We keep losing harbour and river survey jobs because a crewed launch can't get into the shallows and costs too much to send out. I want a small uncrewed catamaran that follows survey lines by itself. Plan on 60 a year. Parts should come to about €9,000 a boat, with no more than €30,000 of dedicated tooling.

It goes in a van and down a slipway, so keep it within 2.2 m long, 1.2 m wide and 1.2 m high, and under 70 kg with two batteries but no survey gear. On top of that it carries 30 kg of gear, up to 10 kg of it on the sonar mount. It must work in half a metre of water, make at least 4 knots, and turn on the spot beside a quay. Build the drive line to stand 294 N of thrust in all. Customers already own sealed 29.6 V, 915 Wh packs (320 x 170 x 88 mm, 6 kg). Two of those must last 2 hours at full thrust, at 850 W in all, and I'd like room for two more. They also bring two 190 mm survey antennas with 5/8-11 UNC sockets, which need at least 1.5 m between them for a good heading. It should also lower a 50 x 200 mm, 450 g sound-speed probe to 15 m by itself.

It lives in salt water and sun, and the electronics have to be IP67. A crane will pick it up by one hook with the gear aboard, so allow a factor of 1.5 for snatching. If one hull is holed on a rock, it must not sink. Anyone standing next to it must be able to stop the propellers by hand.

**Design reasoning**

**What the water and the crane ask**

I budget 68 kg for the boat and it carries 30, so 98 kg is the design mass. Three cases follow:

- Hook lift: 98 x 9.81 x 1.5 = 1,442 N.
- Rocking on two diagonal feet: 98 x 9.81 / 2 = 481 N a foot.
- Thrust: 147 N a side, if there are two drives.

**Turning on the spot in half a metre of water**

| Choice | Alternative | Why it loses |
|---|---|---|
| Two fixed pods, steering by difference in thrust | One pod and a rudder | A rudder can't turn the boat on the spot. For the same thrust and power, one propeller would need 287 mm instead of 203. |
| 7:1 planetary gear in the pod | Direct drive | The propeller takes 2.95 N m; the 50 x 16 motor gives 0.445. A direct motor would need 6.6 times the active mass, about 1.6 kg, against 0.55 for motor and gears. |
| Moulded polyethylene hulls | Laid-up glass fibre | 120 hulls a year by hand take too much labour for the price, and they chip on slipways. |
| Welded aluminium frame | Steel frame | Beams and rails weigh 3.7 kg in aluminium and 10.8 in steel, and the mass margin is only 2. |

The hulls stand 790 mm apart between centrelines. About 130 N from one propeller alone turns the boat with 130 x 0.395 = 51 N m.

**The pods**

Each motor gives 0.445 N m at 7,200 rpm. Through 7:1, with some loss, that is 2.95 N m at about 1,030 rpm, or 318 W from 400 W of input. An ideal 203 mm propeller would pull 187 N at rest on that power; I expect about 130 N. Its 203 mm pitch advances 3.5 m/s at that speed, against 2.1 m/s at 4 knots, which leaves room for slip.

Thrust passes from a collar on the shaft through a 6001 bearing to a circlip, then through the pod to a 30 x 4 mm tube. The tube runs up through a well in the hull. At the well's lower mouth, 153 mm above the thrust line, it sees 147 x 0.153 = 22.5 N m, or 12 MPa. The well's mouth takes most of the side load, and the acetal collar on deck clamps the tube. The cable's plug is 28 mm across and the collar's bore 30.2, so a thruster drops out from below with its plug on.

A 1.8 mm brass pin drives the propeller and shears at 6.5 to 7.6 N m (2 x 2.54 mm² x 5 mm x 255 to 300 MPa). With the friction of the disc springs, I estimate release at 7.1 to 9.3 N m. The gears stand 10.

**Hulls that grow in the sun**

One rotational mould makes both hulls, because they are alike. It is the only large tool. The wall is 3.5 mm, and about 62 litres of foam fill each hull from the deck down to the bilge. The vent pipe passes through the foam and ends 36 mm below it.

Polyethylene grows far more than aluminium. Over the 1,116 mm between feet, 30 °C makes about 4 mm of difference. The aft feet are therefore bolted fast, and the fore feet slide 5 mm each way on sleeves.

**A frame that hangs from one hook**

Two cross beams, four rails and four legs are sawn from box tube and welded. A folded arch over the middle carries the hoop for the hook, and it bears on lugs halfway along the side rails. The hook hangs nearer the aft lugs, so these take 531 N each and the fore ones 190. That bends each rail with up to 157 N m, or 62 MPa in a plain 30 x 30 x 3 tube. Hinge holes and sideways pull raise the estimate to about 78 MPa. Welded 6063 keeps only 65 MPa, so these two rails are 6061, which keeps 110.

Folded frames at bow and stern hold the antenna posts 1,716 mm apart. The sonar pole clamps to the fore beam.

**Power, leads and the stop**

Packs lie on the hull decks behind side hatches, two places a side. Either pack may have to feed the whole boat, 850 / 29.6 = 29 A at full thrust and 37 A at peaks, so each has 6 mm² leads, 50 A plugs and its own 40 A fuse.

The control case hangs under the inner rails with its floor 145 mm above the light waterline. Each kind of circuit has its own connector size; the two thruster leads share one, as do the three coax leads, so each of these plugs has a numbered sleeve and its socket a label with the same number. A latching button on the arch roof opens the thruster relays and leaves the computers running.

The winch gives 3 N m on a 57 mm radius, or 53 N, for a probe of 4.4 N. It pays out 20 m.

**How the main families are made at 60 boats a year**

| Pieces | Material | Process and what it asks |
|---|---|---|
| Hulls | HDPE | Rotational moulding; even wall, parting at the keel, threads in welded bosses |
| Beams, legs, inner rails | 6063-T6 | Sawn box tube, welded in a jig, powder-coated |
| Side rails | 6061-T6 | The same |
| Arch, end frames, hood, boxes | 5052-H32 | Laser-cut and folded; inside radius equals thickness |
| Decks, feet | 5052-H32 | Laser-cut, 3 and 5 mm |
| Pod bodies | 6061-T6 | Turned; housing seats bored after welding |
| Shafts | Stainless 303 and 316 | Turned, seats ground |
| Collars, clamp, reel, probe dock | Acetal | Milled or turned |
| Hatches | ASA sheet, 10 mm | Routed; hinges with end play |
| Motors, gears, propellers, latch bodies and handles, winch motor, electronics except the power board | – | Bought |

Die-cast pods or injection-moulded hulls would need tools that 60 boats can't repay.

**Putting it together and getting back in**

1. Weld wells and bosses into the hulls, pour the foam, and fit collars and thrusters.
2. Weld, drill and coat the frame; hang the tested control case.
3. Screw on the arch, slide the aft and middle decks in under it, and lower the fore deck.
4. Bolt the frame to the hulls; fit antennas, sonar, packs and hatches.

The decks come out with the arch in place, once their leads are unplugged. The case comes down by itself for a change of fuses.

**Check against the brief**

- Size: met; about 2,000 x 1,080 x 1,063 mm, from fin tips to hoop, within 2,200 x 1,200 x 1,200.
- Mass: to be tested; the budget is 68 kg against 70, with the winch and its hood counted as gear, so weigh the first boat.
- Payload of 30 kg, 10 on the sonar mount: to be tested. With 20 kg amidships and 10 on the pole I estimate 44 mm of freeboard at the bow. All 30 kg on the fore deck leaves only about 10, so heavy gear belongs amidships.
- Half a metre of water: met; about 310 mm light, and I estimate under 400 at the stern with 30 kg amidships. The fins reach 3.5 mm below the propellers, which protects them only up to about 1.6° of stern-down trim. The boat's own trim may use that up, so it has to be worked out before release, and the fins made deeper if it does.
- 4 knots: to be tested.
- Turning on the spot: to be tested; thrust astern will be weaker than ahead.
- 294 N of thrust: met in the tubes, at 12 MPa, or 30 if the collar alone held them (147 x 0.381 = 56 N m), against 110 beside a weld; the wells' welds in the hulls are to be tested, at 147 x 334 / 181 = 271 N on each lower mouth. The propellers should deliver about 260 N at rest.
- 2 hours at 850 W: met with new packs run flat, 1,830 / 850 = 2.15 h; aged or cold packs are to be tested. Two spare pack places: met; the 12 kg of extra packs comes off the payload.
- Antennas: met, 1,716 mm apart against 1,500, on 5/8-11 studs.
- Probe to 15 m: met, 20 m.
- IP67: to be tested on every box and both pods.
- Salt and sun: not shown. Zinc anodes guard the pods; the hulls' UV grade is still to be named, and a boat soaked in salt water.
- Hook lift: to be tested with a proof load. Lifting gear should bear twice its load without yielding, which here means 78 x 2 / 1.5 = 104 MPa. Against 110 beside the welds, that is the thinnest margin in the frame. It rests on an estimate, so the rails' holes and sideways pull must be calculated fully, and the wall thickened if they pass 110. A 2 mm wall would reach 142, so the side rails have 3 mm, for about 0.5 kg more.
- One hull holed: met with heavy gear amidships. Loaded, the holed side carries 98 / 2 = 49 kg on about 62 litres of foam; on 40 litres it would go under, and the boat might roll over. The hole lets in about 11 litres. Over the hull's 0.34 m² at the waterline that is 11 / 0.34 = 32 mm of sinking, or about 2.3° of heel. The flooded bilge lies about 0.12 m ahead of the middle of the waterplane, which dips the bow by about 10 mm more. With 10 kg on the pole that leaves the holed bow 44 - 32 - 10 = 2 mm of freeboard, so it is about awash; with all 30 kg on the fore deck it dips under. That case stays open: work out whether the boat stays upright, or ask the buyer to accept a lower limit there.
- Stop by hand: reach isn't shown, with the button up to 640 mm in from the side. Short people must try it from both sides; if they can't reach, it needs a second button. The relay loop is to be tested.
- Following survey lines: to be tested; the computer and a two-antenna receiver are aboard.
- Cost: not costed; parts need quotes against €9,000 and tooling against €30,000. One hull mould, sawn tube, folded sheet and bought motors and gears serve it.
- Propeller release: 9.3 N m at worst lies close under the gears' 10, so only the specified pin may be fitted. The springs' share of it is a guess, so the release torque is to be tested.

design.py (build123d, millimetres) builds the pieces and their assembly, and ends with product, the parts list, where each made piece names the folder of its shop programs. Part 1 of 5:

FILE: design.py
"""Uncrewed survey catamaran: two moulded pontoons with pod thrusters, a welded centre body and a folded arch.

x points forward, y to port, z up from the tips of the fins. Of each pair the starboard copy comes first.
"""

import functools
import math

from build123d import *


def sin(degrees):
    return math.sin(math.radians(degrees))


def cos(degrees):
    return math.cos(math.radians(degrees))


def tan(degrees):
    return math.tan(math.radians(degrees))


SIDES = (-1, 1)
THIN, THICK, PLATE = 2, 3, 5  # aluminium sheet; each bend has an inside radius of one thickness
CLEAR = {3: 3.4, 4: 4.5, 5: 5.5, 6: 6.6, 8: 9, 10: 11}  # ISO 273 medium
PITCH = {3: 0.5, 4: 0.7, 5: 0.8, 6: 1, 8: 1.25, 10: 1.5}  # ISO 261 coarse
SLIP = 0.04  # play of a spigot or a bonded seat, on the diameter
PRESS = 0.01  # a shaft's excess in a bearing's inner ring (k5), on the diameter

# Pontoon
TRACK = 395
HULL_TOP, HULL_EDGE = 436, 7
HULL_WALL = 3.5
FOAM_FLOOR, FOAM_SHRINK = 220, 1  # so deep that a holed hull takes in little water and the boat stays upright
HULL_PLAN = [(-1010, 40), (-880, 70), (-680, 101), (-490, 122), (-290, 138), (-100, 145), (50, 141), (200, 126),
             (350, 105), (500, 83), (650, 61), (820, 38), (1010, 16)]  # x, half breadth
HULL_FULLNESS = [(115, 0, 0), (220, 0.4, 0.68), (330, 0.8, 0.96), (446, 1.02, 1.02)]  # z, share of the breadth aft and forward
FOREBODY = (-100, 500)  # between these stations the sections fill out, so that the bows carry a load on the fore deck or the pole
KEEL_Z, KEEL_HALF = 125, 14
KEEL_AFT = [(-800, 278), (-620, 168), (-400, KEEL_Z)]
KEEL_FORE = [(400, KEEL_Z), (760, 165), (920, 243)]
BOW, BOW_ROUND = [(1008, 325), (942, HULL_TOP)], 25
STERN = [(-885, HULL_TOP), (-1000, 408), (-1000, 384)]
CROWN_FLAT, CROWN_HALF, CROWN_FALL = 60, 155, 18
BOW_EYE, BOW_EYE_D = (915, 360), 38
TUBE_X = -787
WELL_D, WELL_WALL, WELL_LENGTH, WELL_RAKE = 40, 5.5, 172, 30  # HDPE pipe 40 x 5.5
WELL_BORE, WELL_PROUD = 30.5, 3  # its bore takes the thrust's moment off the collar; its ends stand out for fillet welds
BOSS, BOSS_CONE = {6: (16, 22), 8: (20, 26)}, 2  # blind spin-weld bosses by thread: diameter, length; their seat
DRAIN_D, DRAIN_RAKE, HULL_VENT_X = 16, 26.5, -340  # the drain lies low on the rise of the keel aft, the vent under the hatch
VENT_PIPE, VENT_TAP = (16, 2.7, 255), (1, 14, 18)  # HDPE pipe from the vent through the foam into the bilge: outside, wall, length; pitch, thread, drilled depth

# Thruster collar
COLLAR_FLANGE, COLLAR_BOSS_D, COLLAR_HEIGHT = (72, 64, 14), 42, 59
COLLAR_SCREWS = [(x, y) for x in (-27, 27) for y in (-25, 25)]
COLLAR_RELIEF = (50, 4)  # over the well's weld
COLLAR_LUG, COLLAR_PINCH = (36, 22, 18), (-27, 50)  # reach, width, height; x and z of the pinch bolt
SLIT, CLAMP_PLAY, LUG_BLEND = 2, 0.2, 6.5
SET_TAP, SPOT_D = (5, 19, 21), 6.6  # a set screw in a blind spot on the tube keeps the pod in line with the keel

# Thruster pod, from the point where its axis meets the tube's
POD_Z, POD_R, POD_BORE_R = 105, 44, 33
POD_FRONT, POD_WAIST, POD_BACK, POD_END = 40, -60, -98, -134
TAIL_ARC, NOSE_ARC, NOSE_TIP = 190, 100, 20
SPIGOT, O_RING, O_GROOVE = 22, (61, 3), (3, 4, 2.4)  # groove: land, width, depth
MOUTH_R, MOUTH_DEPTH, MOUTH_LEAD, BORING_STOCK = 34, 9.5, 20, 0.2  # the screw holes open into a wider mouth, which the O-ring passes without touching
POD_SCREW_IN, POD_SCREW_SINK, POD_SCREW_HEAD, POD_SCREW_ANGLES = 5.5, 0.6, 6.72, (45, 135, 225, 315)  # ISO 10642 M3
POD_TAP, NOSE_TAP, TAIL_TAP = (3, 8, 10), (3, 7.5, 9.5), (3, 10.5, 12.5)  # size, thread, drilled depth
SHIELD_X, SHIELD_T, STATOR_X, WEB_FRONT, WEB_BACK = -18, 10, -40, -46, -57
STATOR, WINDING = (50, 31, 16), (47, 33, 4)  # outside, bore, length
MAGNETS = (30.4, 12, 18)
INNER_SCREW_R, INNER_SCREW_ANGLES = 29.5, (60, 180, 300)
LEAD_R, LEAD_D, LEAD_ANGLES = 20, 8, (120, 240)
MOTOR_BEARING, SHAFT_BEARING, SHAFT_SEAL = (10, 26, 8), (12, 28, 8), (12, 22, 7)  # 6000, 6001, DIN 3760
CIRCLIP = (29.4, 1.2, 1.3)  # DIN 472 for a 28 bore: groove diameter, thickness, groove width
GEAR_MODULE, SUN_TEETH, RING_TEETH, GEAR_WIDTH, RING_WIDTH = 0.7, 12, 72, 9, 17
GEAR_RATIO = 1 + RING_TEETH / SUN_TEETH
SUN_SEAT, CARRIER_SEAT = (5, 0.5), (10, 1)  # diameter, depth of the flat
SUN_NECK = (6.5, 1)  # diameter, length: the sun gear's shoulder is slimmer than its roots, so the planets' teeth pass it
CARRIER_X, CARRIER_T, CARRIER_DISC = -69, 8, (42, 5)
CARRIER_SCREW = (3, 16)  # a set screw on the flat: the carrier comes off for a change of seals
BEARING_FORE, BEARING_AFT, SEAL_X = -80, -112, -130
SEAL_TRACK, TRACK_END = SHAFT_SEAL[0] - 0.2, BEARING_AFT - 2  # the aft bearing passes over the seals' track without touching it
PROP_SEAT, PROP_NUT_X, SHAFT_END = -136, -166, -181
PROP_THREAD, PROP_RUN_OUT, PROP_WASHER = 8, 2, (8.4, 21, 4)  # the nut draws a DIN 7349 washer against a shoulder, which sets the springs' height
DISC_SPRING, DISC_FREE = (20, 10.2, 0.8, 1.15), 1.35  # DIN 2093 B, 420 N as fitted: outside, bore, thickness, height as fitted; free height
# Brass, loose in its hole: it shears at 6.5 to 7.6 N m. With the springs' friction the propeller lets go at 7.1 to 9.3, under the gears' limit of 10
SHEAR_PIN, PIN_PLAY = (1.8, 24), 0.1
PROP_D, PROP_PITCH, PROP_X = 203, 203, -153
BLADE = [(14, 26, 7, 0), (32, 32, 5.5, 0), (52, 44, 4.2, 3), (72, 46, 3.2, 9), (88, 36, 2.4, 17), (97, 21, 1.8, 24),
         (PROP_D / 2, 6, 1.2, 29)]  # radius, chord, thickness, skew
NOSE_ROOM = (40, 72)  # diameter, depth
CONTROLLER_SCREW_R, CONTROLLER_SCREW_ANGLES = 26, (90, 270)
FIN_ROOT, FIN_TIP, FIN_SEAT, FIN_BEVEL, FIN_LAND = (-46, 16), (-48, -8), 3, 15, 1
ANODE, ANODE_AT, ANODE_WELL = (32, 9), (-22, -67), (13, 5)  # a zinc disc on each side of the fin, on seats left bare
TUBE_D, TUBE_WALL, TUBE_SEAT, TUBE_PLAY, TUBE_TOP = 30, 4, 5, 0.1, 583
CABLE_WAY_D, RELIEF_THREAD = 20, (25, 1.5, 12)

# Centre frame: 6063 box tube with 6061 side rails, welded
FRAME_TOP, SHOULDER, SLOPE = 580, 305, 38
BOX_WALL, BOX_CORNER = 2, 3
FORE_BEAM_X, FORE_BEAM_W, AFT_BEAM_X, AFT_BEAM_W, BEAM_H = 510, 60, -518, 50, 40
LEG, STUB = 50, 30
LEG_SWEEP = math.degrees(math.acos(LEG / FORE_BEAM_W))
LEG_RUN = (TRACK + STUB / 2 - SHOULDER) / cos(SLOPE)
FORE_FOOT_X = FORE_BEAM_X + LEG_RUN * tan(LEG_SWEEP)
FOOT_W, FOOT_EYE = 60, 68
FOOT_HEEL, FOOT_SPREAD, FOOT_BAR = {-1: 68, 1: 100}, 45, (36, 122)  # under the hatch, two bolts abreast hold the hull's roll; aft and fore
FOOT_FLOAT, FOOT_SLEEVE = 5, (8.2, 12, PLATE + 0.2)  # the fore foot slides each way on sleeves as the hull grows in the sun
STUB_LENGTH = FRAME_TOP - LEG_RUN * sin(SLOPE) - STUB / 2 / tan(SLOPE) - HULL_TOP - PLATE
BAY_AFT, BAY_FORE = AFT_BEAM_X + AFT_BEAM_W / 2, FORE_BEAM_X - FORE_BEAM_W / 2
BAY_MID = (BAY_AFT + BAY_FORE) / 2
SIDE_RAIL, SIDE_RAIL_Y, SIDE_RAIL_WALL = 30, 285, 3  # a thicker wall, for the lift by the hoop
INNER_RAIL, INNER_RAIL_Y = 25, 187
RIVET_NUT, HINGE_NUT = (9, 14), (6, 10)
SKIRT, SKIRT_HOLE = 46, (212, 25, 8)  # the hole in the bow frame's skirts: from the root, from the top, diameter
ROOT_WEB = 140  # length of the webs that lead a lift at the tips into the cross beams
BOW_FRAME = (423, 46)  # length from the cross beam, half width of the tip
STERN_FRAME = (422, 60)
BOW_WINDOW = [(0, 205), (68, 205, 8), (280, 75, 8)]
STERN_WINDOW = [(0, 110), (105, 95, 6), (105, 200, 4), (275, 92, 8)]
CLIPS = [(240, 131), (165, 177)]  # saddles for the GNSS leads
POST_X, POST_D, POST_H, POST_STUD = 858, 25, 100, (15.875, 25.4 / 11, 20)  # 5/8-11 UNC survey stud
POST_TAP, POST_PAD_D = (8, 20, 25), 56
DISH_D, DISH_RIM_Z, DISH_H, DISH_LEAD, DISH_TURN = 190, 40, 60, 54, (75, 0)
DISH_RIBS, DISH_RIB_T = 6, 4

# Hatches, in x and down the slope
HATCH_T, HATCH_TOP, HATCH_BOTTOM, HATCH_LAP = 10, 2, 228, 4
HATCH_KNEE_X, HATCH_TIP = 311, 152
HINGE_X, HINGE_Y, HINGE_R, HINGE_LENGTH, HINGE_LEAF = (-370, -10, 350), 303, 3.5, 48, 2
HINGE_SCREWS, HINGE_RAIL_Y, HINGE_HATCH_S = (-15, 15), 288, 18
HINGE_FLOAT = 0.75  # end play each way, for the hatch's growth in the sun
HINGE_Z = FRAME_TOP + HINGE_R
HATCH_LATCH_S, HATCH_LATCH_IN = 100, 19
LATCH_HOLE, LATCH_FLANGE, LATCH_SPINDLE, LATCH_SQUARE = (16.2, 14.2), (24, 3), 9, 6  # M16 quarter-turn cut-out
CAM_T, CAM_HUB, CAM_W, CAM_NOTCH_R, CAM_LUG = 4, 20, 16, 6, 30
HATCH_CAM, DECK_CAM = 27, 48  # reach
CAM_CAP, CAP_SQUEEZE = (14, 2.5), 0.5  # a rubber cap on each tongue draws its panel down: depth and wall

# Decks
DECK_HALF, DECK_GAP, DECK_SEAMS = 280, 3, (-59, 157)
DECK_TOP = FRAME_TOP + THICK
DECK_LATCH_X, DECK_LATCH_Y = (-476, -151, -33, 138, 174, 461), 236
DECK_LATCH_SWING = (1, 1, 1, -1, 1, -1)  # each cam opens forward or aft
DECK_SLOT = (50, 50, 180)  # x, length, width
DECK_WAIST, WAIST_AFT = 252, -136  # between the arch's legs the decks are narrower, to lift and slide out; fixed strips lie beside them
STRIP_SCREWS, STRIP_PILOT, STRIP_HOLE = [(x, 275) for x in (-114, 56, 140)], 2.8, 3.8
# The arch's leads go down through an open notch in the middle deck's aft edge, inboard of the handles: both decks slide away from them
LEAD_NOTCH, EDGE_TRIM = (210, 14, -34), (1.5, 3)  # y, width, x of its floor; the trim's wall and lap
DECK_PIN_X, DECK_PIN, DECK_PIN_HOLE = (-230, 0, 320), (6, 6), 6.6  # pins, stud-welded under each deck, locate it in the inner rails
PIN_FLANGE, PIN_SINK = (7.5, 0.8), 9.6  # the weld flange of ISO 13918 UT, and the countersink that clears it and leads the pin in
WHIP_X, WHIP_H, PUCK_X, PUCK = 218, 462, 407, (98, 38)
SMA, SMA_PLUG = (6.35, 25.4 / 36, 7), (9, 20)  # 1/4-36 UNS jacks on whip and radio: thread, pitch, length; the plug at each end of their lead
DECK_STUD = 13  # of whip and puck

# Arch
ROOF_TOP, ROOF_HALF, ROOF_AFT, ROOF_FORE, ROOF_LIP, ARCH_LEAN = 862, 168, -300, -11, 20, 23
ARCH_DROP = (ROOF_TOP - FRAME_TOP - THICK * sin(ARCH_LEAN)) / cos(ARCH_LEAN)
ARCH_RAKE = 25
ARCH_LIP = 15  # on the leading edges
ARCH_SIDE = [(49, ARCH_DROP), (28, 254, 16), (-38, 254, 16), (-67, ARCH_DROP), (-133, ARCH_DROP), (-63, 212, 30),
             (-94, 22, 22), (ROOF_AFT + 2 * THICK, 22, 6)]  # x, distance down the side, corner radius
ARCH_SLOT = [(-54, 64, 6), (-40, 64, 6), (17, 211, 10), (-24, 211, 8)]
ARCH_SCREW_X, ARCH_SCREW_DROP = (-88, 79), 274
LUG, LUG_NOTCH = (25, 8, 42), (32, 271)  # width, thickness, length; its notch in the deck strip
HOOP_X, HOOP_HALF, HOOP_ROD, HOOP_BEND, HOOP_LEAN, HOOP_RISE, HOOP_STUD = -44, 138, 10, 30, 35, 12, 22
HOOP_LEG = (HOOP_HALF - HOOP_BEND) / sin(HOOP_LEAN)
HOOP_THREAD = 18
HOOP_COLLAR_D, WEB_SPAN, WEB_WAIST = 36, (62, 140), (92, 118)
ROD_ANTENNA, ROD_BASE, ROD_H, ROD_BORE = (-215, 100), (22, 16), 160, 17
CAMERA_X, CAMERA_SCREWS, CAMERA_AXIS, CAMERA = -124, (-24, 24), 36, (62, 94)
CLAM = (-238, -116)
RADIO, RADIO_X, RADIO_DROP, RADIO_JACK_X = (122, 67, 28), -9, 49, 42
CRADLE_X, CRADLE_LENGTH, CRADLE_WING, CRADLE_SCREW_Y, RADIO_SCREW_Y = -39, 34, 24, 49, 18

# Sealed boxes: a folded tub, two end plates and a tapped rim, welded
RIM_T, RIM_W, RIM_SCREW_OUT, RIM_LAP = 6, 20, 11, 4
GASKET, GASKET_FITTED = 3, 2  # closed-cell foam, squeezed by a third down to a spacer at each screw
SPACER_D, SPACER_HOLE = 8, 7.7  # the foam holds its spacers
BOX_X, BOX_LENGTH, BOX_HALF, BOX_DEPTH, BOX_CHINE = -169, 172, 143, 109, (24, 44)
BOX_Z = ROOF_TOP - THICK - GASKET_FITTED - RIM_T - BOX_DEPTH
LAMP = (-207, 72, 58)  # x, height over the box's floor, diameter
STOP_AT, STOP_KNOB, STOP_TRAVEL = (-115, 100), 40, 4  # on the roof, open to a palm from above
MAIN_AT, SWITCH_HOLE = (-98, 80), 22.3  # the main switch on the box's front: y, height over the floor
BOX_VENT = (-190, 98)  # in the floor
ROUTER, ROUTER_STUD_Y = (96, 124, 36), 69
CASE_LENGTH, CASE_HALF, CASE_DEPTH, CASE_EAR_X = 350, 150, 94, 125
CASE_Z = FRAME_TOP - INNER_RAIL - RIM_T - CASE_DEPTH
POWER_Y, POWER_Z, SIGNAL_Y, SIGNAL_Z = (-115, -40, 40, 115), 64, (-78, 0, 78), 30
# Each kind of circuit has a shell of its own size; the thruster and coax plugs, which share theirs, are numbered: thread, pitch, body, length of the plug, flats of the nut
# The thruster's plug, like its gland, is slimmer than its tube: it passes through well and collar on its lead
SHELLS = {"Thruster": (23, 1, 28, 56, 27), "Power": (25, 1.5, 32, 52, 30), "Arch": (18, 1, 24, 46, 22), "Sonar": (16, 1, 21, 44, 19),
          "Winch": (14, 1, 19, 42, 17), "Signal": (12, 1, 17, 40, 15), "Coax": (11.1, 25.4 / 28, 15, 34, 14), "Radio": (8, 1, 12, 34, 11)}  # Coax: TNC, 7/16-28 UNEF
CASE_HOLES = [(y, POWER_Z) for y in POWER_Y] + [(y, SIGNAL_Z) for y in SIGNAL_Y]
CASE_PORTS = {-1: ("Thruster", "Power", "Power", "Thruster", "Coax", "Vent", "Winch"), 1: ("Power", "Sonar", "Arch", "Power", "Coax", "Signal", "Coax")}
BOX_PORTS = {"Arch": (55, 28), "Signal": (98, 34), "Radio": (0, 24)}  # y, height over the floor
FITTING, PANEL_PLAY = 12, 0.3  # the thread of vents, lamps and deck antennas
TRAY_SIZE, TRAY_T, TRAY_BUSH = (310, 276), 4, (8, 6)  # it stands on bushes welded to the unpierced floor
TRAY_SCREWS = [(x, y) for x in (-147, 147) for y in (-128, 128)]
TRAY_WINDOW = ((62, 64), (146, 84))  # place, size
TRAY_TOP = CASE_Z + THIN + TRAY_BUSH[1] + TRAY_T
DEVICES = {"computer": ((-83, 64), (124, 104, 46)), "switch": ((58, 64), (54, 104, 26)),  # the computer's ports face an aisle, the others' upward
           "receiver": ((116, 64), (54, 104, 30)), "combiner": ((104, -74), (62, 96, 28))}  # place, size
DEVICE_EAR, LEAK_AT = 7, (-163, -30)  # the leak sensor lies aft, where water gathers: the boat trims by the stern
BOARD, BOARD_AT, BOARD_RISE = (200, 120, 1.6), (-38, -72), 8
BOARD_HOLES = [(x, y) for x in (-95, 0, 95) for y in (-55, 55)]
BOARD_PLUGS = {"supply": (86, -24), "starboard": (-86, -38), "port": (-86, -4), "winch": (-88, 28), "links": (-66, 52),
               "stop": (-28, 52), "leak": (16, 52), "computer": (42, 52), "sonar": (55, 52), "12 V": (72, 52)}
SUPPLY_PITCH, OUTLET_PITCH = 10.9, 7.2  # XT90, XT60

# Batteries, from the pontoon's centreline, y outboard
PACK_PLACES, PACK, PACK_IN, PACK_CHAMFER = (-90, 250), (320, 170, 88), -140, (61, 48)
PACK_VOLTS = 29.6
PACK_STUDS, PACK_STUD, PACK_SOCKET = [(-130, -122), (130, -122)], (20, 10, 6), (120, 62)  # coned studs: root, tip, length
PACK_GRIP_X, PACK_GRIP, PACK_BAR = 85, (100, 60, 34), 12  # recessed handles in the sloping face
BAY_SCREW_Y, BAY_OUT, BAY_WALL, BAY_END, BAY_PLAY = 45, 57, 40, 16, 3
STRAP_W, STRAP_T, STRAP_SLOT_Z = 38, 1.5, 24

# Hood and winch
HOOD_AFT, HOOD_FORE, HOOD_HALF, HOOD_H, HOOD_CHAMFER = -444, -270, 210, 194, 35
GUSSET, GUSSET_WINDOW = 88, [(17, 20, 2), (54, 20, 2), (17, 84, 2)]
HOOD_FOOT, HOOD_SCREW_IN, HOOD_SCREW_Y = 24, 15, (-120, 120)
HOOD_NOTCH = (14, 50)  # in the foot, to pass the reel: depth, width
WINCH_X, WINCH_RISE, CHEEK_Y, CHEEK_W, CHEEK_FOOT = -368, 96, 25, 80, 28
CHEEK_SCREWS, WINCH_PCD, WINCH_PILOT, WINCH_SHAFT = [(-25, 18), (25, 18)], 38, 20, (10, 1)
# The reel is so narrow that the line leaves it under 2 degrees askew and lays itself; its layers give the depth from the turns
DRUM_D, DRUM_CORE, DRUM_HALF, DRUM_FLANGE, DRUM_HUB, LINE_R = 126, 70, 3.5, 5, (32, 13.5), 57
PROBE, PROBE_TOP, PROBE_CONE, FAIRLEAD_D = (50, 200), 566, (5, 14, 40), 20  # cone: radius at its top, from, to
LINE_X, LINE_D, WINCH_LEAD = WINCH_X + LINE_R, 1.5, (WINCH_X, 160)
DOCK, DOCK_NECK, DOCK_PLAY, DOCK_SCREW_Y, DOCK_TAP = (62, 96), 28, 2, 22, (4, 11, 14)  # the stowed probe is drawn into its cone
PROBE_EYE = (4, 7)  # its cross hole: diameter, depth under the top
# A stainless cup, pinned over the probe's eye, ends the line and shows the home switch the same face at any spin
TARGET_D, TARGET_BORE, TARGET_CROWN, TARGET_LEAD, TARGET_RISE, TARGET_HOLE, TARGET_PIN = 26, 18, 3, 2, 8, 3, 24
DOCK_FLAT = (16, 1.5)  # for the home switch's lock nut: width, depth
HOME_SWITCH, HOME_DROP, HOME_GAP = (8, 1, 40), 27, 1.5  # thread, pitch, length; its face lies just behind the wall of the dock's neck

# Sonar mount
POLE_X, POLE_D, POLE_WALL, POLE_TOP = 585, 60, 2, 584
POLE_LENGTH, POLE_FLANGE_D, POLE_PCD, SONAR = 330, 110, 90, (124, 70)
CLAMP_HALF, CLAMP_H, CLAMP_LUG, CLAMP_PINCH = 42, 45, (61, 22), [(52, 12), (52, 33)]
CLAMP_SCREWS, CLAMP_TAP = [(-35, -31), (-35, 31)], (6, 18, 22)
INDEX_DROP, INDEX_TAP = 20, (6, 14, 16)  # a screw through the clamp into the pole keeps the sonar's heading and depth
SONAR_PLATE, WING_SCREW_Y = (484, 560, 85), 55

# Cable clips
P_CLIP_T, THRUSTER_CLIP_REACH, COAX_CLIP_REACH = 1.2, 21, 8
COAX_CLIPS = [((84, -50), 0), ((121, 4), 60)]  # their screws in the middle deck, and the heading of the lead

# Leads that hang free: their corners, with a radius where it is wider than the least
THRUSTER_LOOP = {-1: [(TUBE_X, -TRACK, 672, 42), (-700, -401, 672, 42), (-680, -437, HULL_TOP + 5, 75), (-575, -435, HULL_TOP + 10)],
                 1: [(TUBE_X, TRACK, 662, 30), (-780, 462, 662, 30), (-765, 450, HULL_TOP + 5, 70), (-575, 435, HULL_TOP + 10)]}
GNSS_LOOP = {-1: [(-790, 40, 612, 60), (-790, -10, 560)], 1: [(812, 14, 620, 60), (806, 34, 566)]}

# Sizes that follow from the above
ROOF_FLAT = ROOF_HALF - 2 * THICK * tan((90 - ARCH_LEAN) / 2)
FOOT_HOLES = {way: [(way * FOOT_EYE, 0)] + [(-way * FOOT_HEEL[way], s * FOOT_SPREAD) for s in SIDES] for way in SIDES}
FOOT_BOSSES = [(x + along, y) for x, way in ((AFT_BEAM_X, -1), (FORE_FOOT_X, 1)) for along, y in FOOT_HOLES[way]]
SMALL_BOSSES = [(TUBE_X + x, y) for x, y in COLLAR_SCREWS] + [(x, s * BAY_SCREW_Y) for x in PACK_PLACES for s in SIDES]
PIN_X = PROP_SEAT - DISC_FREE - 0.25 - (SHEAR_PIN[0] + PIN_PLAY) / 2  # the pin passes the spring while that is still slack
TUBE_LENGTH = TUBE_TOP - POD_Z - POD_R + TUBE_SEAT
HATCH_AFT, HATCH_FORE = BAY_AFT - HATCH_LAP, BAY_FORE + HATCH_LAP
HATCH_LATCH_X = (BAY_AFT + HATCH_LATCH_IN, BAY_FORE + HATCH_LATCH_S * tan(LEG_SWEEP) - HATCH_LATCH_IN / cos(LEG_SWEEP))
HATCH_LATCH_TURN = (0, LEG_SWEEP)
HOOD_SCREWS = [(x, y) for x in (HOOD_AFT + HOOD_SCREW_IN, HOOD_FORE - HOOD_SCREW_IN) for y in HOOD_SCREW_Y]
WINCH_SCREWS = [(WINCH_X + x, s * (CHEEK_Y + y)) for s in SIDES for x, y in CHEEK_SCREWS]


def pod_radius(x):
    """The pod's outside radius at a station aft of its nose."""
    return POD_R - TAIL_ARC + math.sqrt(TAIL_ARC ** 2 - min(x - POD_WAIST, 0) ** 2)


def rim_screws(length, half, along, across):
    """Screw places round a rim: so many along each side, and so many more across each end."""
    x, y = length / 2 + THICK + RIM_SCREW_OUT, half + RIM_SCREW_OUT
    return ([(x * (2 * k / (along - 1) - 1), s * y) for s in SIDES for k in range(along)]
            + [(s * x, y * (2 * k / (across + 1) - 1)) for s in SIDES for k in range(1, across + 1)])


def device_screws(name):
    """Where the ears of a unit in the control case are screwed down, from its middle."""
    length, width, _ = DEVICES[name][1]
    if name == "computer":
        return [(x * length / 3, y * (width / 2 + DEVICE_EAR)) for x in SIDES for y in SIDES]
    return [(0, y * (width / 2 + DEVICE_EAR)) for y in SIDES]


CASE_SCREWS, BOX_SCREWS = rim_screws(CASE_LENGTH, CASE_HALF, 4, 2), rim_screws(BOX_LENGTH, BOX_HALF, 3, 2)
DEVICE_SCREWS = [(at[0] + x, at[1] + y) for name, (at, _) in DEVICES.items() for x, y in device_screws(name)]
BOARD_POSTS = [(BOARD_AT[0] + x, BOARD_AT[1] + y) for x, y in BOARD_HOLES]

# Turned outlines as (x, radius), from aft to fore; a third number is the radius of the arc that arrives there
SPIGOT_R, GROOVE_R = POD_BORE_R - SLIP / 2, POD_BORE_R - O_GROOVE[2]
STEP_R, STEP = MOUTH_R - 0.05, MOUTH_DEPTH - 0.5
LEAD_IN_R = MOUTH_R - BORING_STOCK
SEAL_DEPTH = MOUTH_DEPTH + (LEAD_IN_R - POD_BORE_R) / tan(MOUTH_LEAD)
NOSE_START, TAIL_START = POD_FRONT - SPIGOT, POD_BACK + SPIGOT
NOSE_RUN = math.sqrt((NOSE_ARC - NOSE_TIP) ** 2 - (NOSE_ARC - POD_R) ** 2)
NOSE_SHARE = NOSE_ARC / (NOSE_ARC - NOSE_TIP)
MOTOR_SEAT_R, MOTOR_LIP_R = MOTOR_BEARING[1] / 2, 11
HOUSING_OUTSIDE = [(POD_BACK, pod_radius(POD_BACK)), (POD_WAIST, POD_R, TAIL_ARC), (POD_FRONT, POD_R)]
HOUSING_AFT_BORE = [(POD_BACK, MOUTH_R + 0.5), (POD_BACK + 0.5, MOUTH_R), (POD_BACK + MOUTH_DEPTH, MOUTH_R), (POD_BACK + MOUTH_DEPTH, LEAD_IN_R),
                    (POD_BACK + SEAL_DEPTH, POD_BORE_R), (WEB_BACK, POD_BORE_R), (WEB_BACK, MOTOR_LIP_R)]
HOUSING_FORE_BORE = [(WEB_BACK, MOTOR_LIP_R), (WEB_FRONT - MOTOR_BEARING[2], MOTOR_LIP_R), (WEB_FRONT - MOTOR_BEARING[2], MOTOR_SEAT_R),
                     (WEB_FRONT - 0.5, MOTOR_SEAT_R), (WEB_FRONT, MOTOR_SEAT_R + 0.5), (WEB_FRONT, STATOR[0] / 2 - 1),
                     (STATOR_X, STATOR[0] / 2 - 1), (STATOR_X, STATOR[0] / 2), (SHIELD_X - 0.5, STATOR[0] / 2),
                     (SHIELD_X, STATOR[0] / 2 + 0.5), (SHIELD_X, POD_BORE_R), (POD_FRONT - SEAL_DEPTH, POD_BORE_R),
                     (POD_FRONT - MOUTH_DEPTH, LEAD_IN_R), (POD_FRONT - MOUTH_DEPTH, MOUTH_R), (POD_FRONT - 0.5, MOUTH_R), (POD_FRONT, MOUTH_R + 0.5)]
NOSE_SPIGOT = [(NOSE_START, SPIGOT_R - 0.7), (NOSE_START + 0.7, SPIGOT_R), (POD_FRONT - STEP - 1, SPIGOT_R), (POD_FRONT - STEP, STEP_R),
               (POD_FRONT, STEP_R), (POD_FRONT, POD_R)]
NOSE_OUTSIDE = [(POD_FRONT, POD_R), (POD_FRONT + NOSE_RUN * NOSE_SHARE, (NOSE_ARC - POD_R) * (NOSE_SHARE - 1), NOSE_ARC),
                (POD_FRONT + NOSE_RUN + NOSE_TIP, 0, NOSE_TIP)]
NOSE_BORE = [(NOSE_START, NOSE_ROOM[0] / 2 + 0.5), (NOSE_START + 0.5, NOSE_ROOM[0] / 2), (NOSE_START + NOSE_ROOM[1], NOSE_ROOM[0] / 2),
             (NOSE_START + NOSE_ROOM[1], 0)]
NOSE_GROOVE_X, TAIL_GROOVE_X = NOSE_START + O_GROOVE[0], TAIL_START - O_GROOVE[0] - O_GROOVE[1]
TAIL_OUTSIDE = [(POD_END, pod_radius(POD_END)), (POD_BACK, pod_radius(POD_BACK), TAIL_ARC)]
TAIL_SPIGOT = [(POD_BACK, pod_radius(POD_BACK)), (POD_BACK, STEP_R), (POD_BACK + STEP, STEP_R), (POD_BACK + STEP + 1, SPIGOT_R),
               (TAIL_START - 0.7, SPIGOT_R), (TAIL_START, SPIGOT_R - 0.7)]
TAIL_BORE = [(POD_END, 9), (SEAL_X, 9), (SEAL_X, SHAFT_SEAL[1] / 2), (BEARING_AFT - 1.5, SHAFT_SEAL[1] / 2),
             (BEARING_AFT, SHAFT_SEAL[1] / 2 + 0.5), (BEARING_AFT, SHAFT_BEARING[1] / 2), (TAIL_START - 0.5, SHAFT_BEARING[1] / 2),
             (TAIL_START, SHAFT_BEARING[1] / 2 + 0.5)]
SHIELD_SEAT = MOTOR_BEARING[2] + 0.1
SHIELD_OUTSIDE = [(0, SPIGOT_R - 0.5), (0.5, SPIGOT_R), (SHIELD_T, SPIGOT_R)]
SHIELD_BORE = [(0, MOTOR_SEAT_R + 0.5), (0.5, MOTOR_SEAT_R), (SHIELD_SEAT, MOTOR_SEAT_R), (SHIELD_SEAT, MOTOR_LIP_R), (SHIELD_T, MOTOR_LIP_R)]
JOURNAL_X = WEB_BACK - 1
SUN_X, MAGNET_X = JOURNAL_X - SUN_NECK[1] - GEAR_WIDTH, STATOR_X + (STATOR[2] + MAGNETS[2]) / 2
SUN_R, NECK_R, JOURNAL_R, MAGNET_R = SUN_SEAT[0] / 2, SUN_NECK[0] / 2, (MOTOR_BEARING[0] + PRESS) / 2, (MAGNETS[1] - SLIP) / 2
ROTOR_SHAFT = [(SUN_X, SUN_R - 0.3), (SUN_X + 0.3, SUN_R), (SUN_X + GEAR_WIDTH, SUN_R), (SUN_X + GEAR_WIDTH, NECK_R), (JOURNAL_X, NECK_R),
               (JOURNAL_X, JOURNAL_R - 0.5), (JOURNAL_X + 0.5, JOURNAL_R), (WEB_FRONT, JOURNAL_R), (WEB_FRONT, MAGNET_R), (MAGNET_X, MAGNET_R), (MAGNET_X, 7),
               (SHIELD_X, 7), (SHIELD_X, JOURNAL_R), (SHIELD_X + MOTOR_BEARING[2] - 0.5, JOURNAL_R), (SHIELD_X + MOTOR_BEARING[2], JOURNAL_R - 0.5)]
SHAFT_R, END_R, SHAFT_COLLAR = (SHAFT_BEARING[0] + PRESS) / 2, CARRIER_SEAT[0] / 2, (BEARING_AFT + SHAFT_BEARING[2], BEARING_FORE - SHAFT_BEARING[2])
THREAD_R, TRACK_R, NUT_SHOULDER = PROP_THREAD / 2, SEAL_TRACK / 2, PROP_NUT_X - DISC_SPRING[3]
PROPELLER_SHAFT = [(SHAFT_END, THREAD_R - 1), (SHAFT_END + 1, THREAD_R), (NUT_SHOULDER, THREAD_R), (NUT_SHOULDER, END_R - 0.2), (NUT_SHOULDER + 0.2, END_R),
                   (PROP_SEAT, END_R), (PROP_SEAT, TRACK_R - 0.3), (PROP_SEAT + 1.2, TRACK_R), (TRACK_END, TRACK_R), (TRACK_END + 1, SHAFT_R),
                   (SHAFT_COLLAR[0], SHAFT_R), (SHAFT_COLLAR[0], 8), (SHAFT_COLLAR[1], 8), (SHAFT_COLLAR[1], SHAFT_R),
                   (CARRIER_X - CARRIER_T - 0.4, SHAFT_R), (CARRIER_X - CARRIER_T, SHAFT_R - 0.4), (CARRIER_X - CARRIER_T, END_R),
                   (CARRIER_X - 0.5, END_R), (CARRIER_X, END_R - 0.5)]
STUD_R, STUD_RELIEF = POST_STUD[0] / 2, (4, 6.3)
POST_OUTSIDE = [(0, POST_D / 2 - 0.5), (0.5, POST_D / 2), (POST_H - 0.5, POST_D / 2), (POST_H, POST_D / 2 - 0.5), (POST_H, STUD_R),
                (POST_H + POST_STUD[2] - 1.5, STUD_R), (POST_H + POST_STUD[2], STUD_R - 1.5)]
DRUM_END = DRUM_HALF + DRUM_FLANGE
DRUM_OUTSIDE = [(-DRUM_END - DRUM_HUB[1], DRUM_HUB[0] / 2 - 1), (1 - DRUM_END - DRUM_HUB[1], DRUM_HUB[0] / 2), (-DRUM_END, DRUM_HUB[0] / 2),
                (-DRUM_END, DRUM_D / 2), (DRUM_END, DRUM_D / 2)]
DRUM_SCREW_X = -DRUM_END - DRUM_HUB[1] / 2
DOCK_R, CONE_RUN = (PROBE[0] + DOCK_PLAY) / 2, (PROBE_CONE[2] - PROBE_CONE[1]) / (PROBE[0] / 2 - PROBE_CONE[0])
DOCK_SEAT = [(FRAME_TOP - PROBE_TOP + PROBE_CONE[1] + (r - PROBE_CONE[0]) * CONE_RUN, r) for r in (DOCK_NECK / 2, DOCK_R)]
DOCK_BORE = [(0, DOCK_NECK / 2), *DOCK_SEAT, (DOCK[1] - 7, DOCK_R), (DOCK[1], DOCK_R + 3.5)]
TARGET_LENGTH = TARGET_RISE + PROBE_CONE[1] + (TARGET_BORE / 2 - PROBE_CONE[0]) * CONE_RUN  # its mouth sits on the probe's shoulder
TARGET_OUTSIDE = [(0, TARGET_D / 2 - TARGET_LEAD), (TARGET_LEAD, TARGET_D / 2), (TARGET_LENGTH - 0.5, TARGET_D / 2), (TARGET_LENGTH, TARGET_D / 2 - 0.5)]


# ---------------------------------------------------------------- modelling helpers

ON_FLOOR = (Align.CENTER, Align.CENTER, Align.MIN)
HANGING = (Align.CENTER, Align.CENTER, Align.MAX)


def profile(points, plane=Plane.XY):
    """A sketch through points. A third number is the radius of the arc that arrives there, clockwise if positive."""
    with BuildSketch(plane) as sketch:
        with BuildLine():
            for start, end in zip(points, points[1:] + points[:1]):
                if math.dist(start[:2], end[:2]) < 1e-6:
                    continue
                if len(end) == 3:
                    RadiusArc(start[:2], end[:2], end[2])
                else:
                    Line(start[:2], end)
        make_face()
    return sketch.sketch


def backward(points):
    """The same open outline from its other end."""
    arcs = [(-p[2],) if len(p) == 3 else () for p in points[1:]] + [()]
    return [p[:2] + arc for p, arc in zip(points, arcs)][::-1]


def rounded(corners, plane=Plane.XY):
    """A polygon. A third number is the radius of that corner."""
    with BuildSketch(plane) as sketch:
        Polygon(*[c[:2] for c in corners], align=None)
        for corner in corners:
            if len(corner) == 3:
                fillet(sketch.vertices().sort_by_distance(corner[:2])[0], corner[2])
    return sketch.sketch


def both_sides(half):
    """The corners on the +y side, followed by their mirror images."""
    return half + [(c[0], -c[1], *c[2:]) for c in reversed(half)]


def turned(points, mode=Mode.ADD):
    """Revolves an outline of (x, radius) about X."""
    revolve(profile(points), Axis.X, mode=mode)


def spun(points, mode=Mode.ADD):
    """Revolves an outline of (radius, z) about Z."""
    revolve(profile(points, Plane.XZ), Axis.Z, mode=mode)


def ring_groove(x, width, inner, outer):
    turned([(x, inner), (x, outer), (x + width, outer), (x + width, inner)], Mode.SUBTRACT)


def holes(plane, places, d, depth):
    """Plain holes down from a plane."""
    with BuildSketch(plane) as sketch:
        with Locations(*places):
            Circle(d / 2)
    extrude(sketch.sketch, amount=-depth, mode=Mode.SUBTRACT)


def tapped(place, size, thread, drilled):
    """A blind tapped hole down the z axis of a place, with the tap drill's point."""
    core = (size - PITCH[size]) / 2
    shape = [(0, 1), (size / 2, 1), (size / 2, -thread), (core, -thread), (core, -drilled), (0, -drilled - core / tan(59))]
    revolve(place * profile(shape, Plane.XZ), Axis(Plane(place).origin, Plane(place).z_dir), mode=Mode.SUBTRACT)


def setback(angle, t):
    """From the corner of two outer faces to the start of their bend."""
    return 2 * t * tan(abs(angle) / 2)


def fold(plane, a, b, angle, t):
    """Bends a sheet that lies under a plane, to the right of its edge a-b, down by an angle (up if negative).
    Gives the plane of the flange: x along the edge from a, y away from the bend."""
    a, b, up = plane.from_local_coords(a), plane.from_local_coords(b), plane.z_dir
    along = (b - a).normalized()
    pivot, way = (a - up * 2 * t, -along) if angle > 0 else (a + up * t, along)
    edge = Face(Wire.make_polygon([a, b, b - up * t, a - up * t]))
    revolve(edge, Axis(pivot, way), abs(angle))
    turn = Axis((0, 0, 0), way)
    return Plane(pivot + (a - pivot).rotate(turn, abs(angle)), along, up.rotate(turn, abs(angle)))


def sheet(corners, plane, t, mode=Mode.ADD):
    """A flat of a sheet piece, or a window in it, under a plane."""
    extrude(rounded(corners, plane), amount=t, dir=-plane.z_dir, mode=mode)


def flange(plane, a, b, angle, t, flat, corner=0):
    """A bend with a plain flange after it."""
    face, length, radius = fold(plane, a, b, angle, t), math.dist(a, b), (corner,) if corner else ()
    sheet([(0, 0), (length, 0), (length, flat, *radius), (0, flat, *radius)], face, t)
    return face


def box_tube(w, h, length, start=(0, 0), end=(0, 0), wall=BOX_WALL):
    """Box tube along X about the origin, sawn at each end by a mitre and a bevel."""
    with BuildSketch(Plane.YZ) as section:
        RectangleRounded(w, h, BOX_CORNER)
        RectangleRounded(w - 2 * wall, h - 2 * wall, max(BOX_CORNER - wall, 0.5), mode=Mode.SUBTRACT)
    extrude(section.sketch, amount=length / 2 + w + h, both=True)
    for way, (mitre, bevel) in zip(SIDES, (start, end)):
        split(bisect_by=Plane((way * length / 2, 0, 0), z_dir=Vector(1, -tan(mitre), -tan(bevel)) * way), keep=Keep.BOTTOM)


def creases(part):
    """The edges at which two faces meet at an angle."""
    normals = {}
    for face in part.faces():
        for edge in face.edges():
            normals.setdefault(edge, []).append(face.normal_at(edge @ 0.5))
    return [edge for edge, pair in normals.items() if len(pair) == 2 and pair[0].get_angle(pair[1]) > 5]


def latch_hole(plane, place, depth, turn):
    """The round cut-out with two flats; unturned, the flats run along x."""
    with BuildSketch(plane) as sketch:
        with Locations(place):
            Circle(LATCH_HOLE[0] / 2)
            Rectangle(2 * LATCH_HOLE[0], LATCH_HOLE[1], rotation=turn, mode=Mode.INTERSECT)
    extrude(sketch.sketch, amount=-depth, mode=Mode.SUBTRACT)


def around(angle, x, r):
    """A place at a radius from X, the angle counted from the top, with its z pointing outward."""
    return Rot(angle, 0, 0) * Pos(x, 0, r)


FORWARD, AFTWARD, UPSIDE_DOWN = Rot(0, 90, 0), Rot(0, -90, 0), Rot(180, 0, 0)  # where a piece's z points
TO_PORT, TO_STARBOARD = Rot(-90, 0, 0), Rot(90, 0, 0)
NOSE_SCREW_X, TAIL_SCREW_X = POD_FRONT - POD_SCREW_IN, POD_BACK + POD_SCREW_IN
POD_SCREWS = [around(a, x, pod_radius(x) - POD_SCREW_SINK) for x in (TAIL_SCREW_X, NOSE_SCREW_X) for a in POD_SCREW_ANGLES]


# ---------------------------------------------------------------- pontoon

@functools.cache
def hull_body(inset=0):
    """The solid hull, or with an inset the room inside it."""
    with BuildPart() as hull:
        for k, (x, half) in enumerate(HULL_PLAN):
            (x0, half0), (x1, half1) = HULL_PLAN[max(k - 1, 0)], HULL_PLAN[min(k + 1, len(HULL_PLAN) - 1)]
            forward = min(max((x - FOREBODY[0]) / (FOREBODY[1] - FOREBODY[0]), 0), 1)
            rib = Edge.make_spline([Vector(KEEL_HALF + (half - KEEL_HALF) * (aft + (fore - aft) * forward), z) for z, aft, fore in HULL_FULLNESS])
            port = []
            for share in (0, 0.25, 0.5, 0.75, 1):
                point, way = rib @ share, rib % share
                taper = (half1 - half0) / (x1 - x0) * (point.X - KEEL_HALF) / (half - KEEL_HALF)
                port.append((point.X - inset * math.hypot(1, way.X / way.Y, taper), point.Y))
            starboard = [(-y, z) for y, z in reversed(port)]
            with BuildSketch(Plane.YZ.offset(x)):
                with BuildLine():
                    Spline(port)
                    Line(port[-1], starboard[0])
                    Spline(starboard)
                    Line(starboard[-1], port[0])
                make_face()
        loft()
        with BuildSketch(Plane.XZ) as side:  # raked bow, thin stern and keel line
            with BuildLine():
                Polyline(*BOW, *STERN)
                Spline(STERN[-1], *KEEL_AFT, tangents=[(1, -0.45), (1, 0)])
                Line(KEEL_AFT[-1], KEEL_FORE[0])
                Spline(*KEEL_FORE, BOW[0], tangents=[(1, 0), (1, 1)])
            make_face()
            if inset:
                offset(amount=-inset, kind=Kind.INTERSECTION)
            fillet(side.vertices().sort_by(Axis.X)[-1], BOW_ROUND - inset)
        extrude(amount=CROWN_HALF, both=True, mode=Mode.INTERSECT)
        top = HULL_TOP - inset
        with BuildSketch(Plane.YZ):  # the deck falls away toward its edges
            with BuildLine():
                Line((-CROWN_FLAT, top), (CROWN_FLAT, top))
                for s in SIDES:
                    TangentArc((s * CROWN_FLAT, top), (s * CROWN_HALF, top - CROWN_FALL), tangent=(s, 0))
                Polyline((CROWN_HALF, top - CROWN_FALL), (CROWN_HALF, 0), (-CROWN_HALF, 0), (-CROWN_HALF, top - CROWN_FALL))
            make_face()
        extrude(amount=HULL_PLAN[-1][0], both=True, mode=Mode.INTERSECT)
        with BuildSketch(Plane.XZ):
            with Locations(BOW_EYE):
                Circle(BOW_EYE_D / 2 + inset)
        extrude(amount=CROWN_HALF, both=True, mode=Mode.SUBTRACT)
        fillet(creases(hull.part), HULL_EDGE - inset)
    return hull.part


DRAIN = Pos(KEEL_AFT[1][0], 0, KEEL_AFT[1][1]) * Rot(0, 180 + DRAIN_RAKE, 0)
DECK_SEATS = {8: FOOT_BOSSES, 6: SMALL_BOSSES}

def make_pontoon():
    with BuildPart() as pontoon:
        add(hull_body())
        add(hull_body(HULL_WALL), mode=Mode.SUBTRACT)
        for size, places in DECK_SEATS.items():
            with Locations(*[(x, y, HULL_TOP) for x, y in places]):
                CounterSinkHole(BOSS[size][0] / 2, BOSS[size][0] / 2 + BOSS_CONE, 3 * HULL_WALL, 90)
        holes(Plane(DRAIN).offset(1), [(0, 0)], DRAIN_D, 3 * HULL_WALL)
        holes(Plane.XY.offset(HULL_TOP), [(HULL_VENT_X, 0)], VENT_PIPE[0], 3 * HULL_WALL)
        holes(Plane.XY.offset(HULL_TOP + 1), [(TUBE_X, 0)], WELL_D, HULL_TOP)  # drilled for a welded well
    return pontoon.part


def make_hull_foam():
    """Poured through the drain hole while the pontoon lies on its deck; the open vent pipe stands clear of the risen foam."""
    with BuildPart() as foam:
        add(hull_body(HULL_WALL + FOAM_SHRINK))
        split(bisect_by=Plane.XY.offset(FOAM_FLOOR))
        for size, places in DECK_SEATS.items():
            holes(Plane.XY.offset(HULL_TOP), places, *BOSS[size])
        holes(Plane.XY.offset(HULL_TOP), [(TUBE_X, 0)], WELL_D, HULL_TOP)
        holes(Plane.XY.offset(HULL_TOP), [(HULL_VENT_X, 0)], VENT_PIPE[0], HULL_TOP)
    return foam.part


def make_vent_pipe():
    """It hangs from z = 0, where it is tapped for the vent."""
    (d, wall, length), (pitch, thread, drilled) = VENT_PIPE, VENT_TAP
    with BuildPart() as pipe:
        with BuildSketch():
            Circle(d / 2)
            Circle(d / 2 - wall, mode=Mode.SUBTRACT)
        extrude(amount=-length)
        holes(Plane.XY, [(0, 0)], FITTING, thread)
        holes(Plane.XY, [(0, 0)], FITTING - pitch, drilled)
    return pipe.part


def make_well():
    with BuildPart() as well:
        with BuildSketch(Plane.YZ):
            Circle(WELL_D / 2)
            Circle(WELL_BORE / 2, mode=Mode.SUBTRACT)
        extrude(amount=WELL_LENGTH + WELL_D)
        split(bisect_by=Plane((WELL_LENGTH, 0, 0), z_dir=(1, -tan(WELL_RAKE), 0)), keep=Keep.BOTTOM)
    return well.part


def collar_outline():
    with BuildSketch() as sketch:
        Circle(COLLAR_BOSS_D / 2)
        with Locations((-COLLAR_LUG[0] / 2, 0)):
            RectangleRounded(COLLAR_LUG[0], COLLAR_LUG[1], 3)
        fillet([v for v in sketch.vertices() if v.X < 0 and abs(math.hypot(v.X, v.Y) - COLLAR_BOSS_D / 2) < 1e-6], LUG_BLEND)
    return sketch.sketch


SET_Z = (COLLAR_FLANGE[2] + COLLAR_RELIEF[1]) / 2
COLLAR_SET = Pos(0, COLLAR_FLANGE[1] / 2, SET_Z) * TO_PORT
TUBE_SPOT = Pos(0, TUBE_D / 2, TUBE_LENGTH - TUBE_TOP + HULL_TOP + SET_Z) * TO_PORT


def collar_flange():
    with BuildSketch() as sketch:
        RectangleRounded(*COLLAR_FLANGE[:2], 10)
    return sketch.sketch


def make_thruster_collar():
    length, width, base = COLLAR_FLANGE
    with BuildPart() as collar:
        extrude(collar_flange(), amount=base)
        Cylinder(COLLAR_BOSS_D / 2, COLLAR_HEIGHT, align=ON_FLOOR)
        extrude(Pos(0, 0, COLLAR_HEIGHT) * collar_outline(), amount=-COLLAR_LUG[2])
        holes(Plane.XY.offset(COLLAR_HEIGHT), [(0, 0)], TUBE_D + CLAMP_PLAY, COLLAR_HEIGHT)
        holes(Plane.XY.offset(base), COLLAR_SCREWS, CLEAR[6], base)
        holes(Plane.XY.offset(COLLAR_RELIEF[1]), [(0, 0)], *COLLAR_RELIEF)
        with BuildSketch(Plane.XZ):  # the lug ends round about its bolt
            with Locations(COLLAR_PINCH):
                Rectangle(COLLAR_LUG[2], COLLAR_LUG[2] + 2, align=(Align.MAX, Align.CENTER))
                Circle(COLLAR_LUG[2] / 2, mode=Mode.SUBTRACT)
        extrude(amount=width / 2, both=True, mode=Mode.SUBTRACT)
        holes(Plane.XZ.offset(width / 2), [COLLAR_PINCH], CLEAR[6], width)
        Box(length, SLIT, COLLAR_HEIGHT, align=(Align.MAX, Align.CENTER, Align.MIN), mode=Mode.SUBTRACT)
        tapped(COLLAR_SET, *SET_TAP)
    return collar.part


# ---------------------------------------------------------------- thruster

def fin_slot():
    with BuildSketch(Plane.XY.offset(FIN_SEAT - POD_R)) as slot:
        with Locations((sum(FIN_ROOT) / 2, 0)):
            SlotOverall(FIN_ROOT[1] - FIN_ROOT[0] + 2, PLATE + 0.2)
    return slot.sketch


def make_pod_housing():
    with BuildPart() as housing:
        turned(HOUSING_OUTSIDE + backward(HOUSING_FORE_BORE) + backward(HOUSING_AFT_BORE))
        holes(Plane.XY.offset(POD_R), [(0, 0)], TUBE_D + TUBE_PLAY, TUBE_SEAT)
        holes(Plane.XY.offset(POD_R), [(0, 0)], CABLE_WAY_D, POD_R / 2)
        extrude(fin_slot(), amount=-FIN_SEAT, mode=Mode.SUBTRACT)
        for angle in INNER_SCREW_ANGLES:
            tapped(around(angle, SHIELD_X, INNER_SCREW_R) * FORWARD, *POD_TAP)
            tapped(around(angle, WEB_BACK, INNER_SCREW_R) * AFTWARD, *POD_TAP)
        for place in POD_SCREWS:
            with Locations(place * Pos(0, 0, 2)):
                CounterSinkHole(CLEAR[3] / 2, POD_SCREW_HEAD / 2 + 2, 15, 90)
    return housing.part


def make_thruster_tube():
    with BuildPart() as tube:
        with BuildSketch():
            Circle(TUBE_D / 2)
            Circle(TUBE_D / 2 - TUBE_WALL, mode=Mode.SUBTRACT)
        extrude(amount=TUBE_LENGTH)
        size, pitch, depth = RELIEF_THREAD
        holes(Plane.XY.offset(TUBE_LENGTH), [(0, 0)], size, depth)
        holes(Plane.XY.offset(TUBE_LENGTH), [(0, 0)], size - pitch, depth + 4 * pitch)
        with Locations(TUBE_SPOT):
            Cone(0, SPOT_D / 2, SPOT_D / 2 / tan(59), align=HANGING, mode=Mode.SUBTRACT)
    return tube.part


FIN = [(FIN_ROOT[0], FIN_SEAT - POD_R), (FIN_TIP[0], -POD_Z), (FIN_TIP[1], 8 - POD_Z), (FIN_ROOT[1], FIN_SEAT - POD_R)]
FIN_EDGES = [FIN[:2], FIN[2:]]  # trailing and leading


def make_fin():
    with BuildPart() as fin:
        extrude(rounded(FIN, Plane.XY.offset(-PLATE / 2)), amount=PLATE, dir=(0, 0, 1))
        for start, end in FIN_EDGES:
            inward = Vector(0, 0, 1).cross(Vector(end) - Vector(start)).normalized()
            for s in SIDES:
                split(bisect_by=Plane((*start, s * FIN_LAND / 2), z_dir=Vector(0, 0, s) - inward * tan(FIN_BEVEL)), keep=Keep.BOTTOM)
        holes(Plane.XY.offset(PLATE / 2), [ANODE_AT], CLEAR[5], PLATE)
    return fin.part


def make_anode():
    (d, height), (well, deep) = ANODE, ANODE_WELL
    with BuildPart() as anode:
        spun([(CLEAR[5] / 2, 0), (d / 2, 0), (d / 2, 2), (well / 2 + 1, height, -12), (well / 2, height), (well / 2, height - deep), (CLEAR[5] / 2, height - deep)])
    return anode.part


def make_pod_nose():
    with BuildPart() as nose:
        turned(NOSE_SPIGOT + NOSE_OUTSIDE + backward(NOSE_BORE))
        ring_groove(NOSE_GROOVE_X, O_GROOVE[1], GROOVE_R, POD_BORE_R)
        for angle in POD_SCREW_ANGLES:
            tapped(around(angle, NOSE_SCREW_X, STEP_R), *NOSE_TAP)
        for angle in CONTROLLER_SCREW_ANGLES:
            tapped(around(angle, NOSE_START, CONTROLLER_SCREW_R) * AFTWARD, *POD_TAP)
    return nose.part


def make_pod_tail():
    with BuildPart() as tail:
        turned(TAIL_OUTSIDE + TAIL_SPIGOT + backward(TAIL_BORE))
        ring_groove(TAIL_GROOVE_X, O_GROOVE[1], GROOVE_R, POD_BORE_R)
        ring_groove(BEARING_FORE, CIRCLIP[2], SHAFT_R, CIRCLIP[0] / 2)
        for angle in POD_SCREW_ANGLES:
            tapped(around(angle, TAIL_SCREW_X, STEP_R), *TAIL_TAP)
    return tail.part


def on_circle(radius, angles):
    """Places on the YZ plane, the angles counted from the top."""
    return [(-radius * sin(a), radius * cos(a)) for a in angles]


def make_motor_shield():
    with BuildPart() as shield:
        turned(SHIELD_OUTSIDE + backward(SHIELD_BORE))
        holes(Plane.YZ.offset(SHIELD_T), on_circle(INNER_SCREW_R, INNER_SCREW_ANGLES), CLEAR[3], SHIELD_T)
        holes(Plane.YZ.offset(SHIELD_T), on_circle(LEAD_R, LEAD_ANGLES), LEAD_D, SHIELD_T)
    return shield.part


def flat_on(seat, x, length, mode=Mode.SUBTRACT):
    """The flat on top of a D seat, forward from x."""
    with Locations((x, 0, seat[0] / 2 - seat[1])):
        Box(length, seat[0], seat[1], align=(Align.MIN, Align.CENTER, Align.MIN), mode=mode)


def make_rotor_shaft():
    with BuildPart() as shaft:
        turned([(ROTOR_SHAFT[0][0], 0)] + ROTOR_SHAFT + [(ROTOR_SHAFT[-1][0], 0)])
        flat_on(SUN_SEAT, SUN_X, GEAR_WIDTH)
    return shaft.part


def make_propeller_shaft():
    with BuildPart() as shaft:
        turned([(SHAFT_END, 0)] + PROPELLER_SHAFT + [(CARRIER_X, 0)])
        flat_on(CARRIER_SEAT, CARRIER_X - CARRIER_T, CARRIER_T)
        holes(Plane.XY.offset(END_R), [(PIN_X, 0)], SHEAR_PIN[0] + PIN_PLAY, 2 * END_R)
    return shaft.part


def make_stator():
    """Stack and end windings of a frameless 50 x 16 motor."""
    outer, bore, coil, coil_bore = (STATOR[0] - SLIP) / 2, STATOR[1] / 2, WINDING[0] / 2, WINDING[1] / 2
    with BuildPart() as stator:
        turned([(0, bore), (0, outer), (STATOR[2], outer), (STATOR[2], bore)])
        revolve(rounded([(-WINDING[2], coil_bore, 2), (-WINDING[2], coil, 2), (STATOR[2] + WINDING[2], coil, 2),
                         (STATOR[2] + WINDING[2], coil_bore, 2)]), Axis.X)
    return stator.part


def make_ring(bore, outside, width):
    with BuildPart() as ring:
        Cylinder(outside / 2, width, align=ON_FLOOR)
        Hole(bore / 2)
    return ring.part
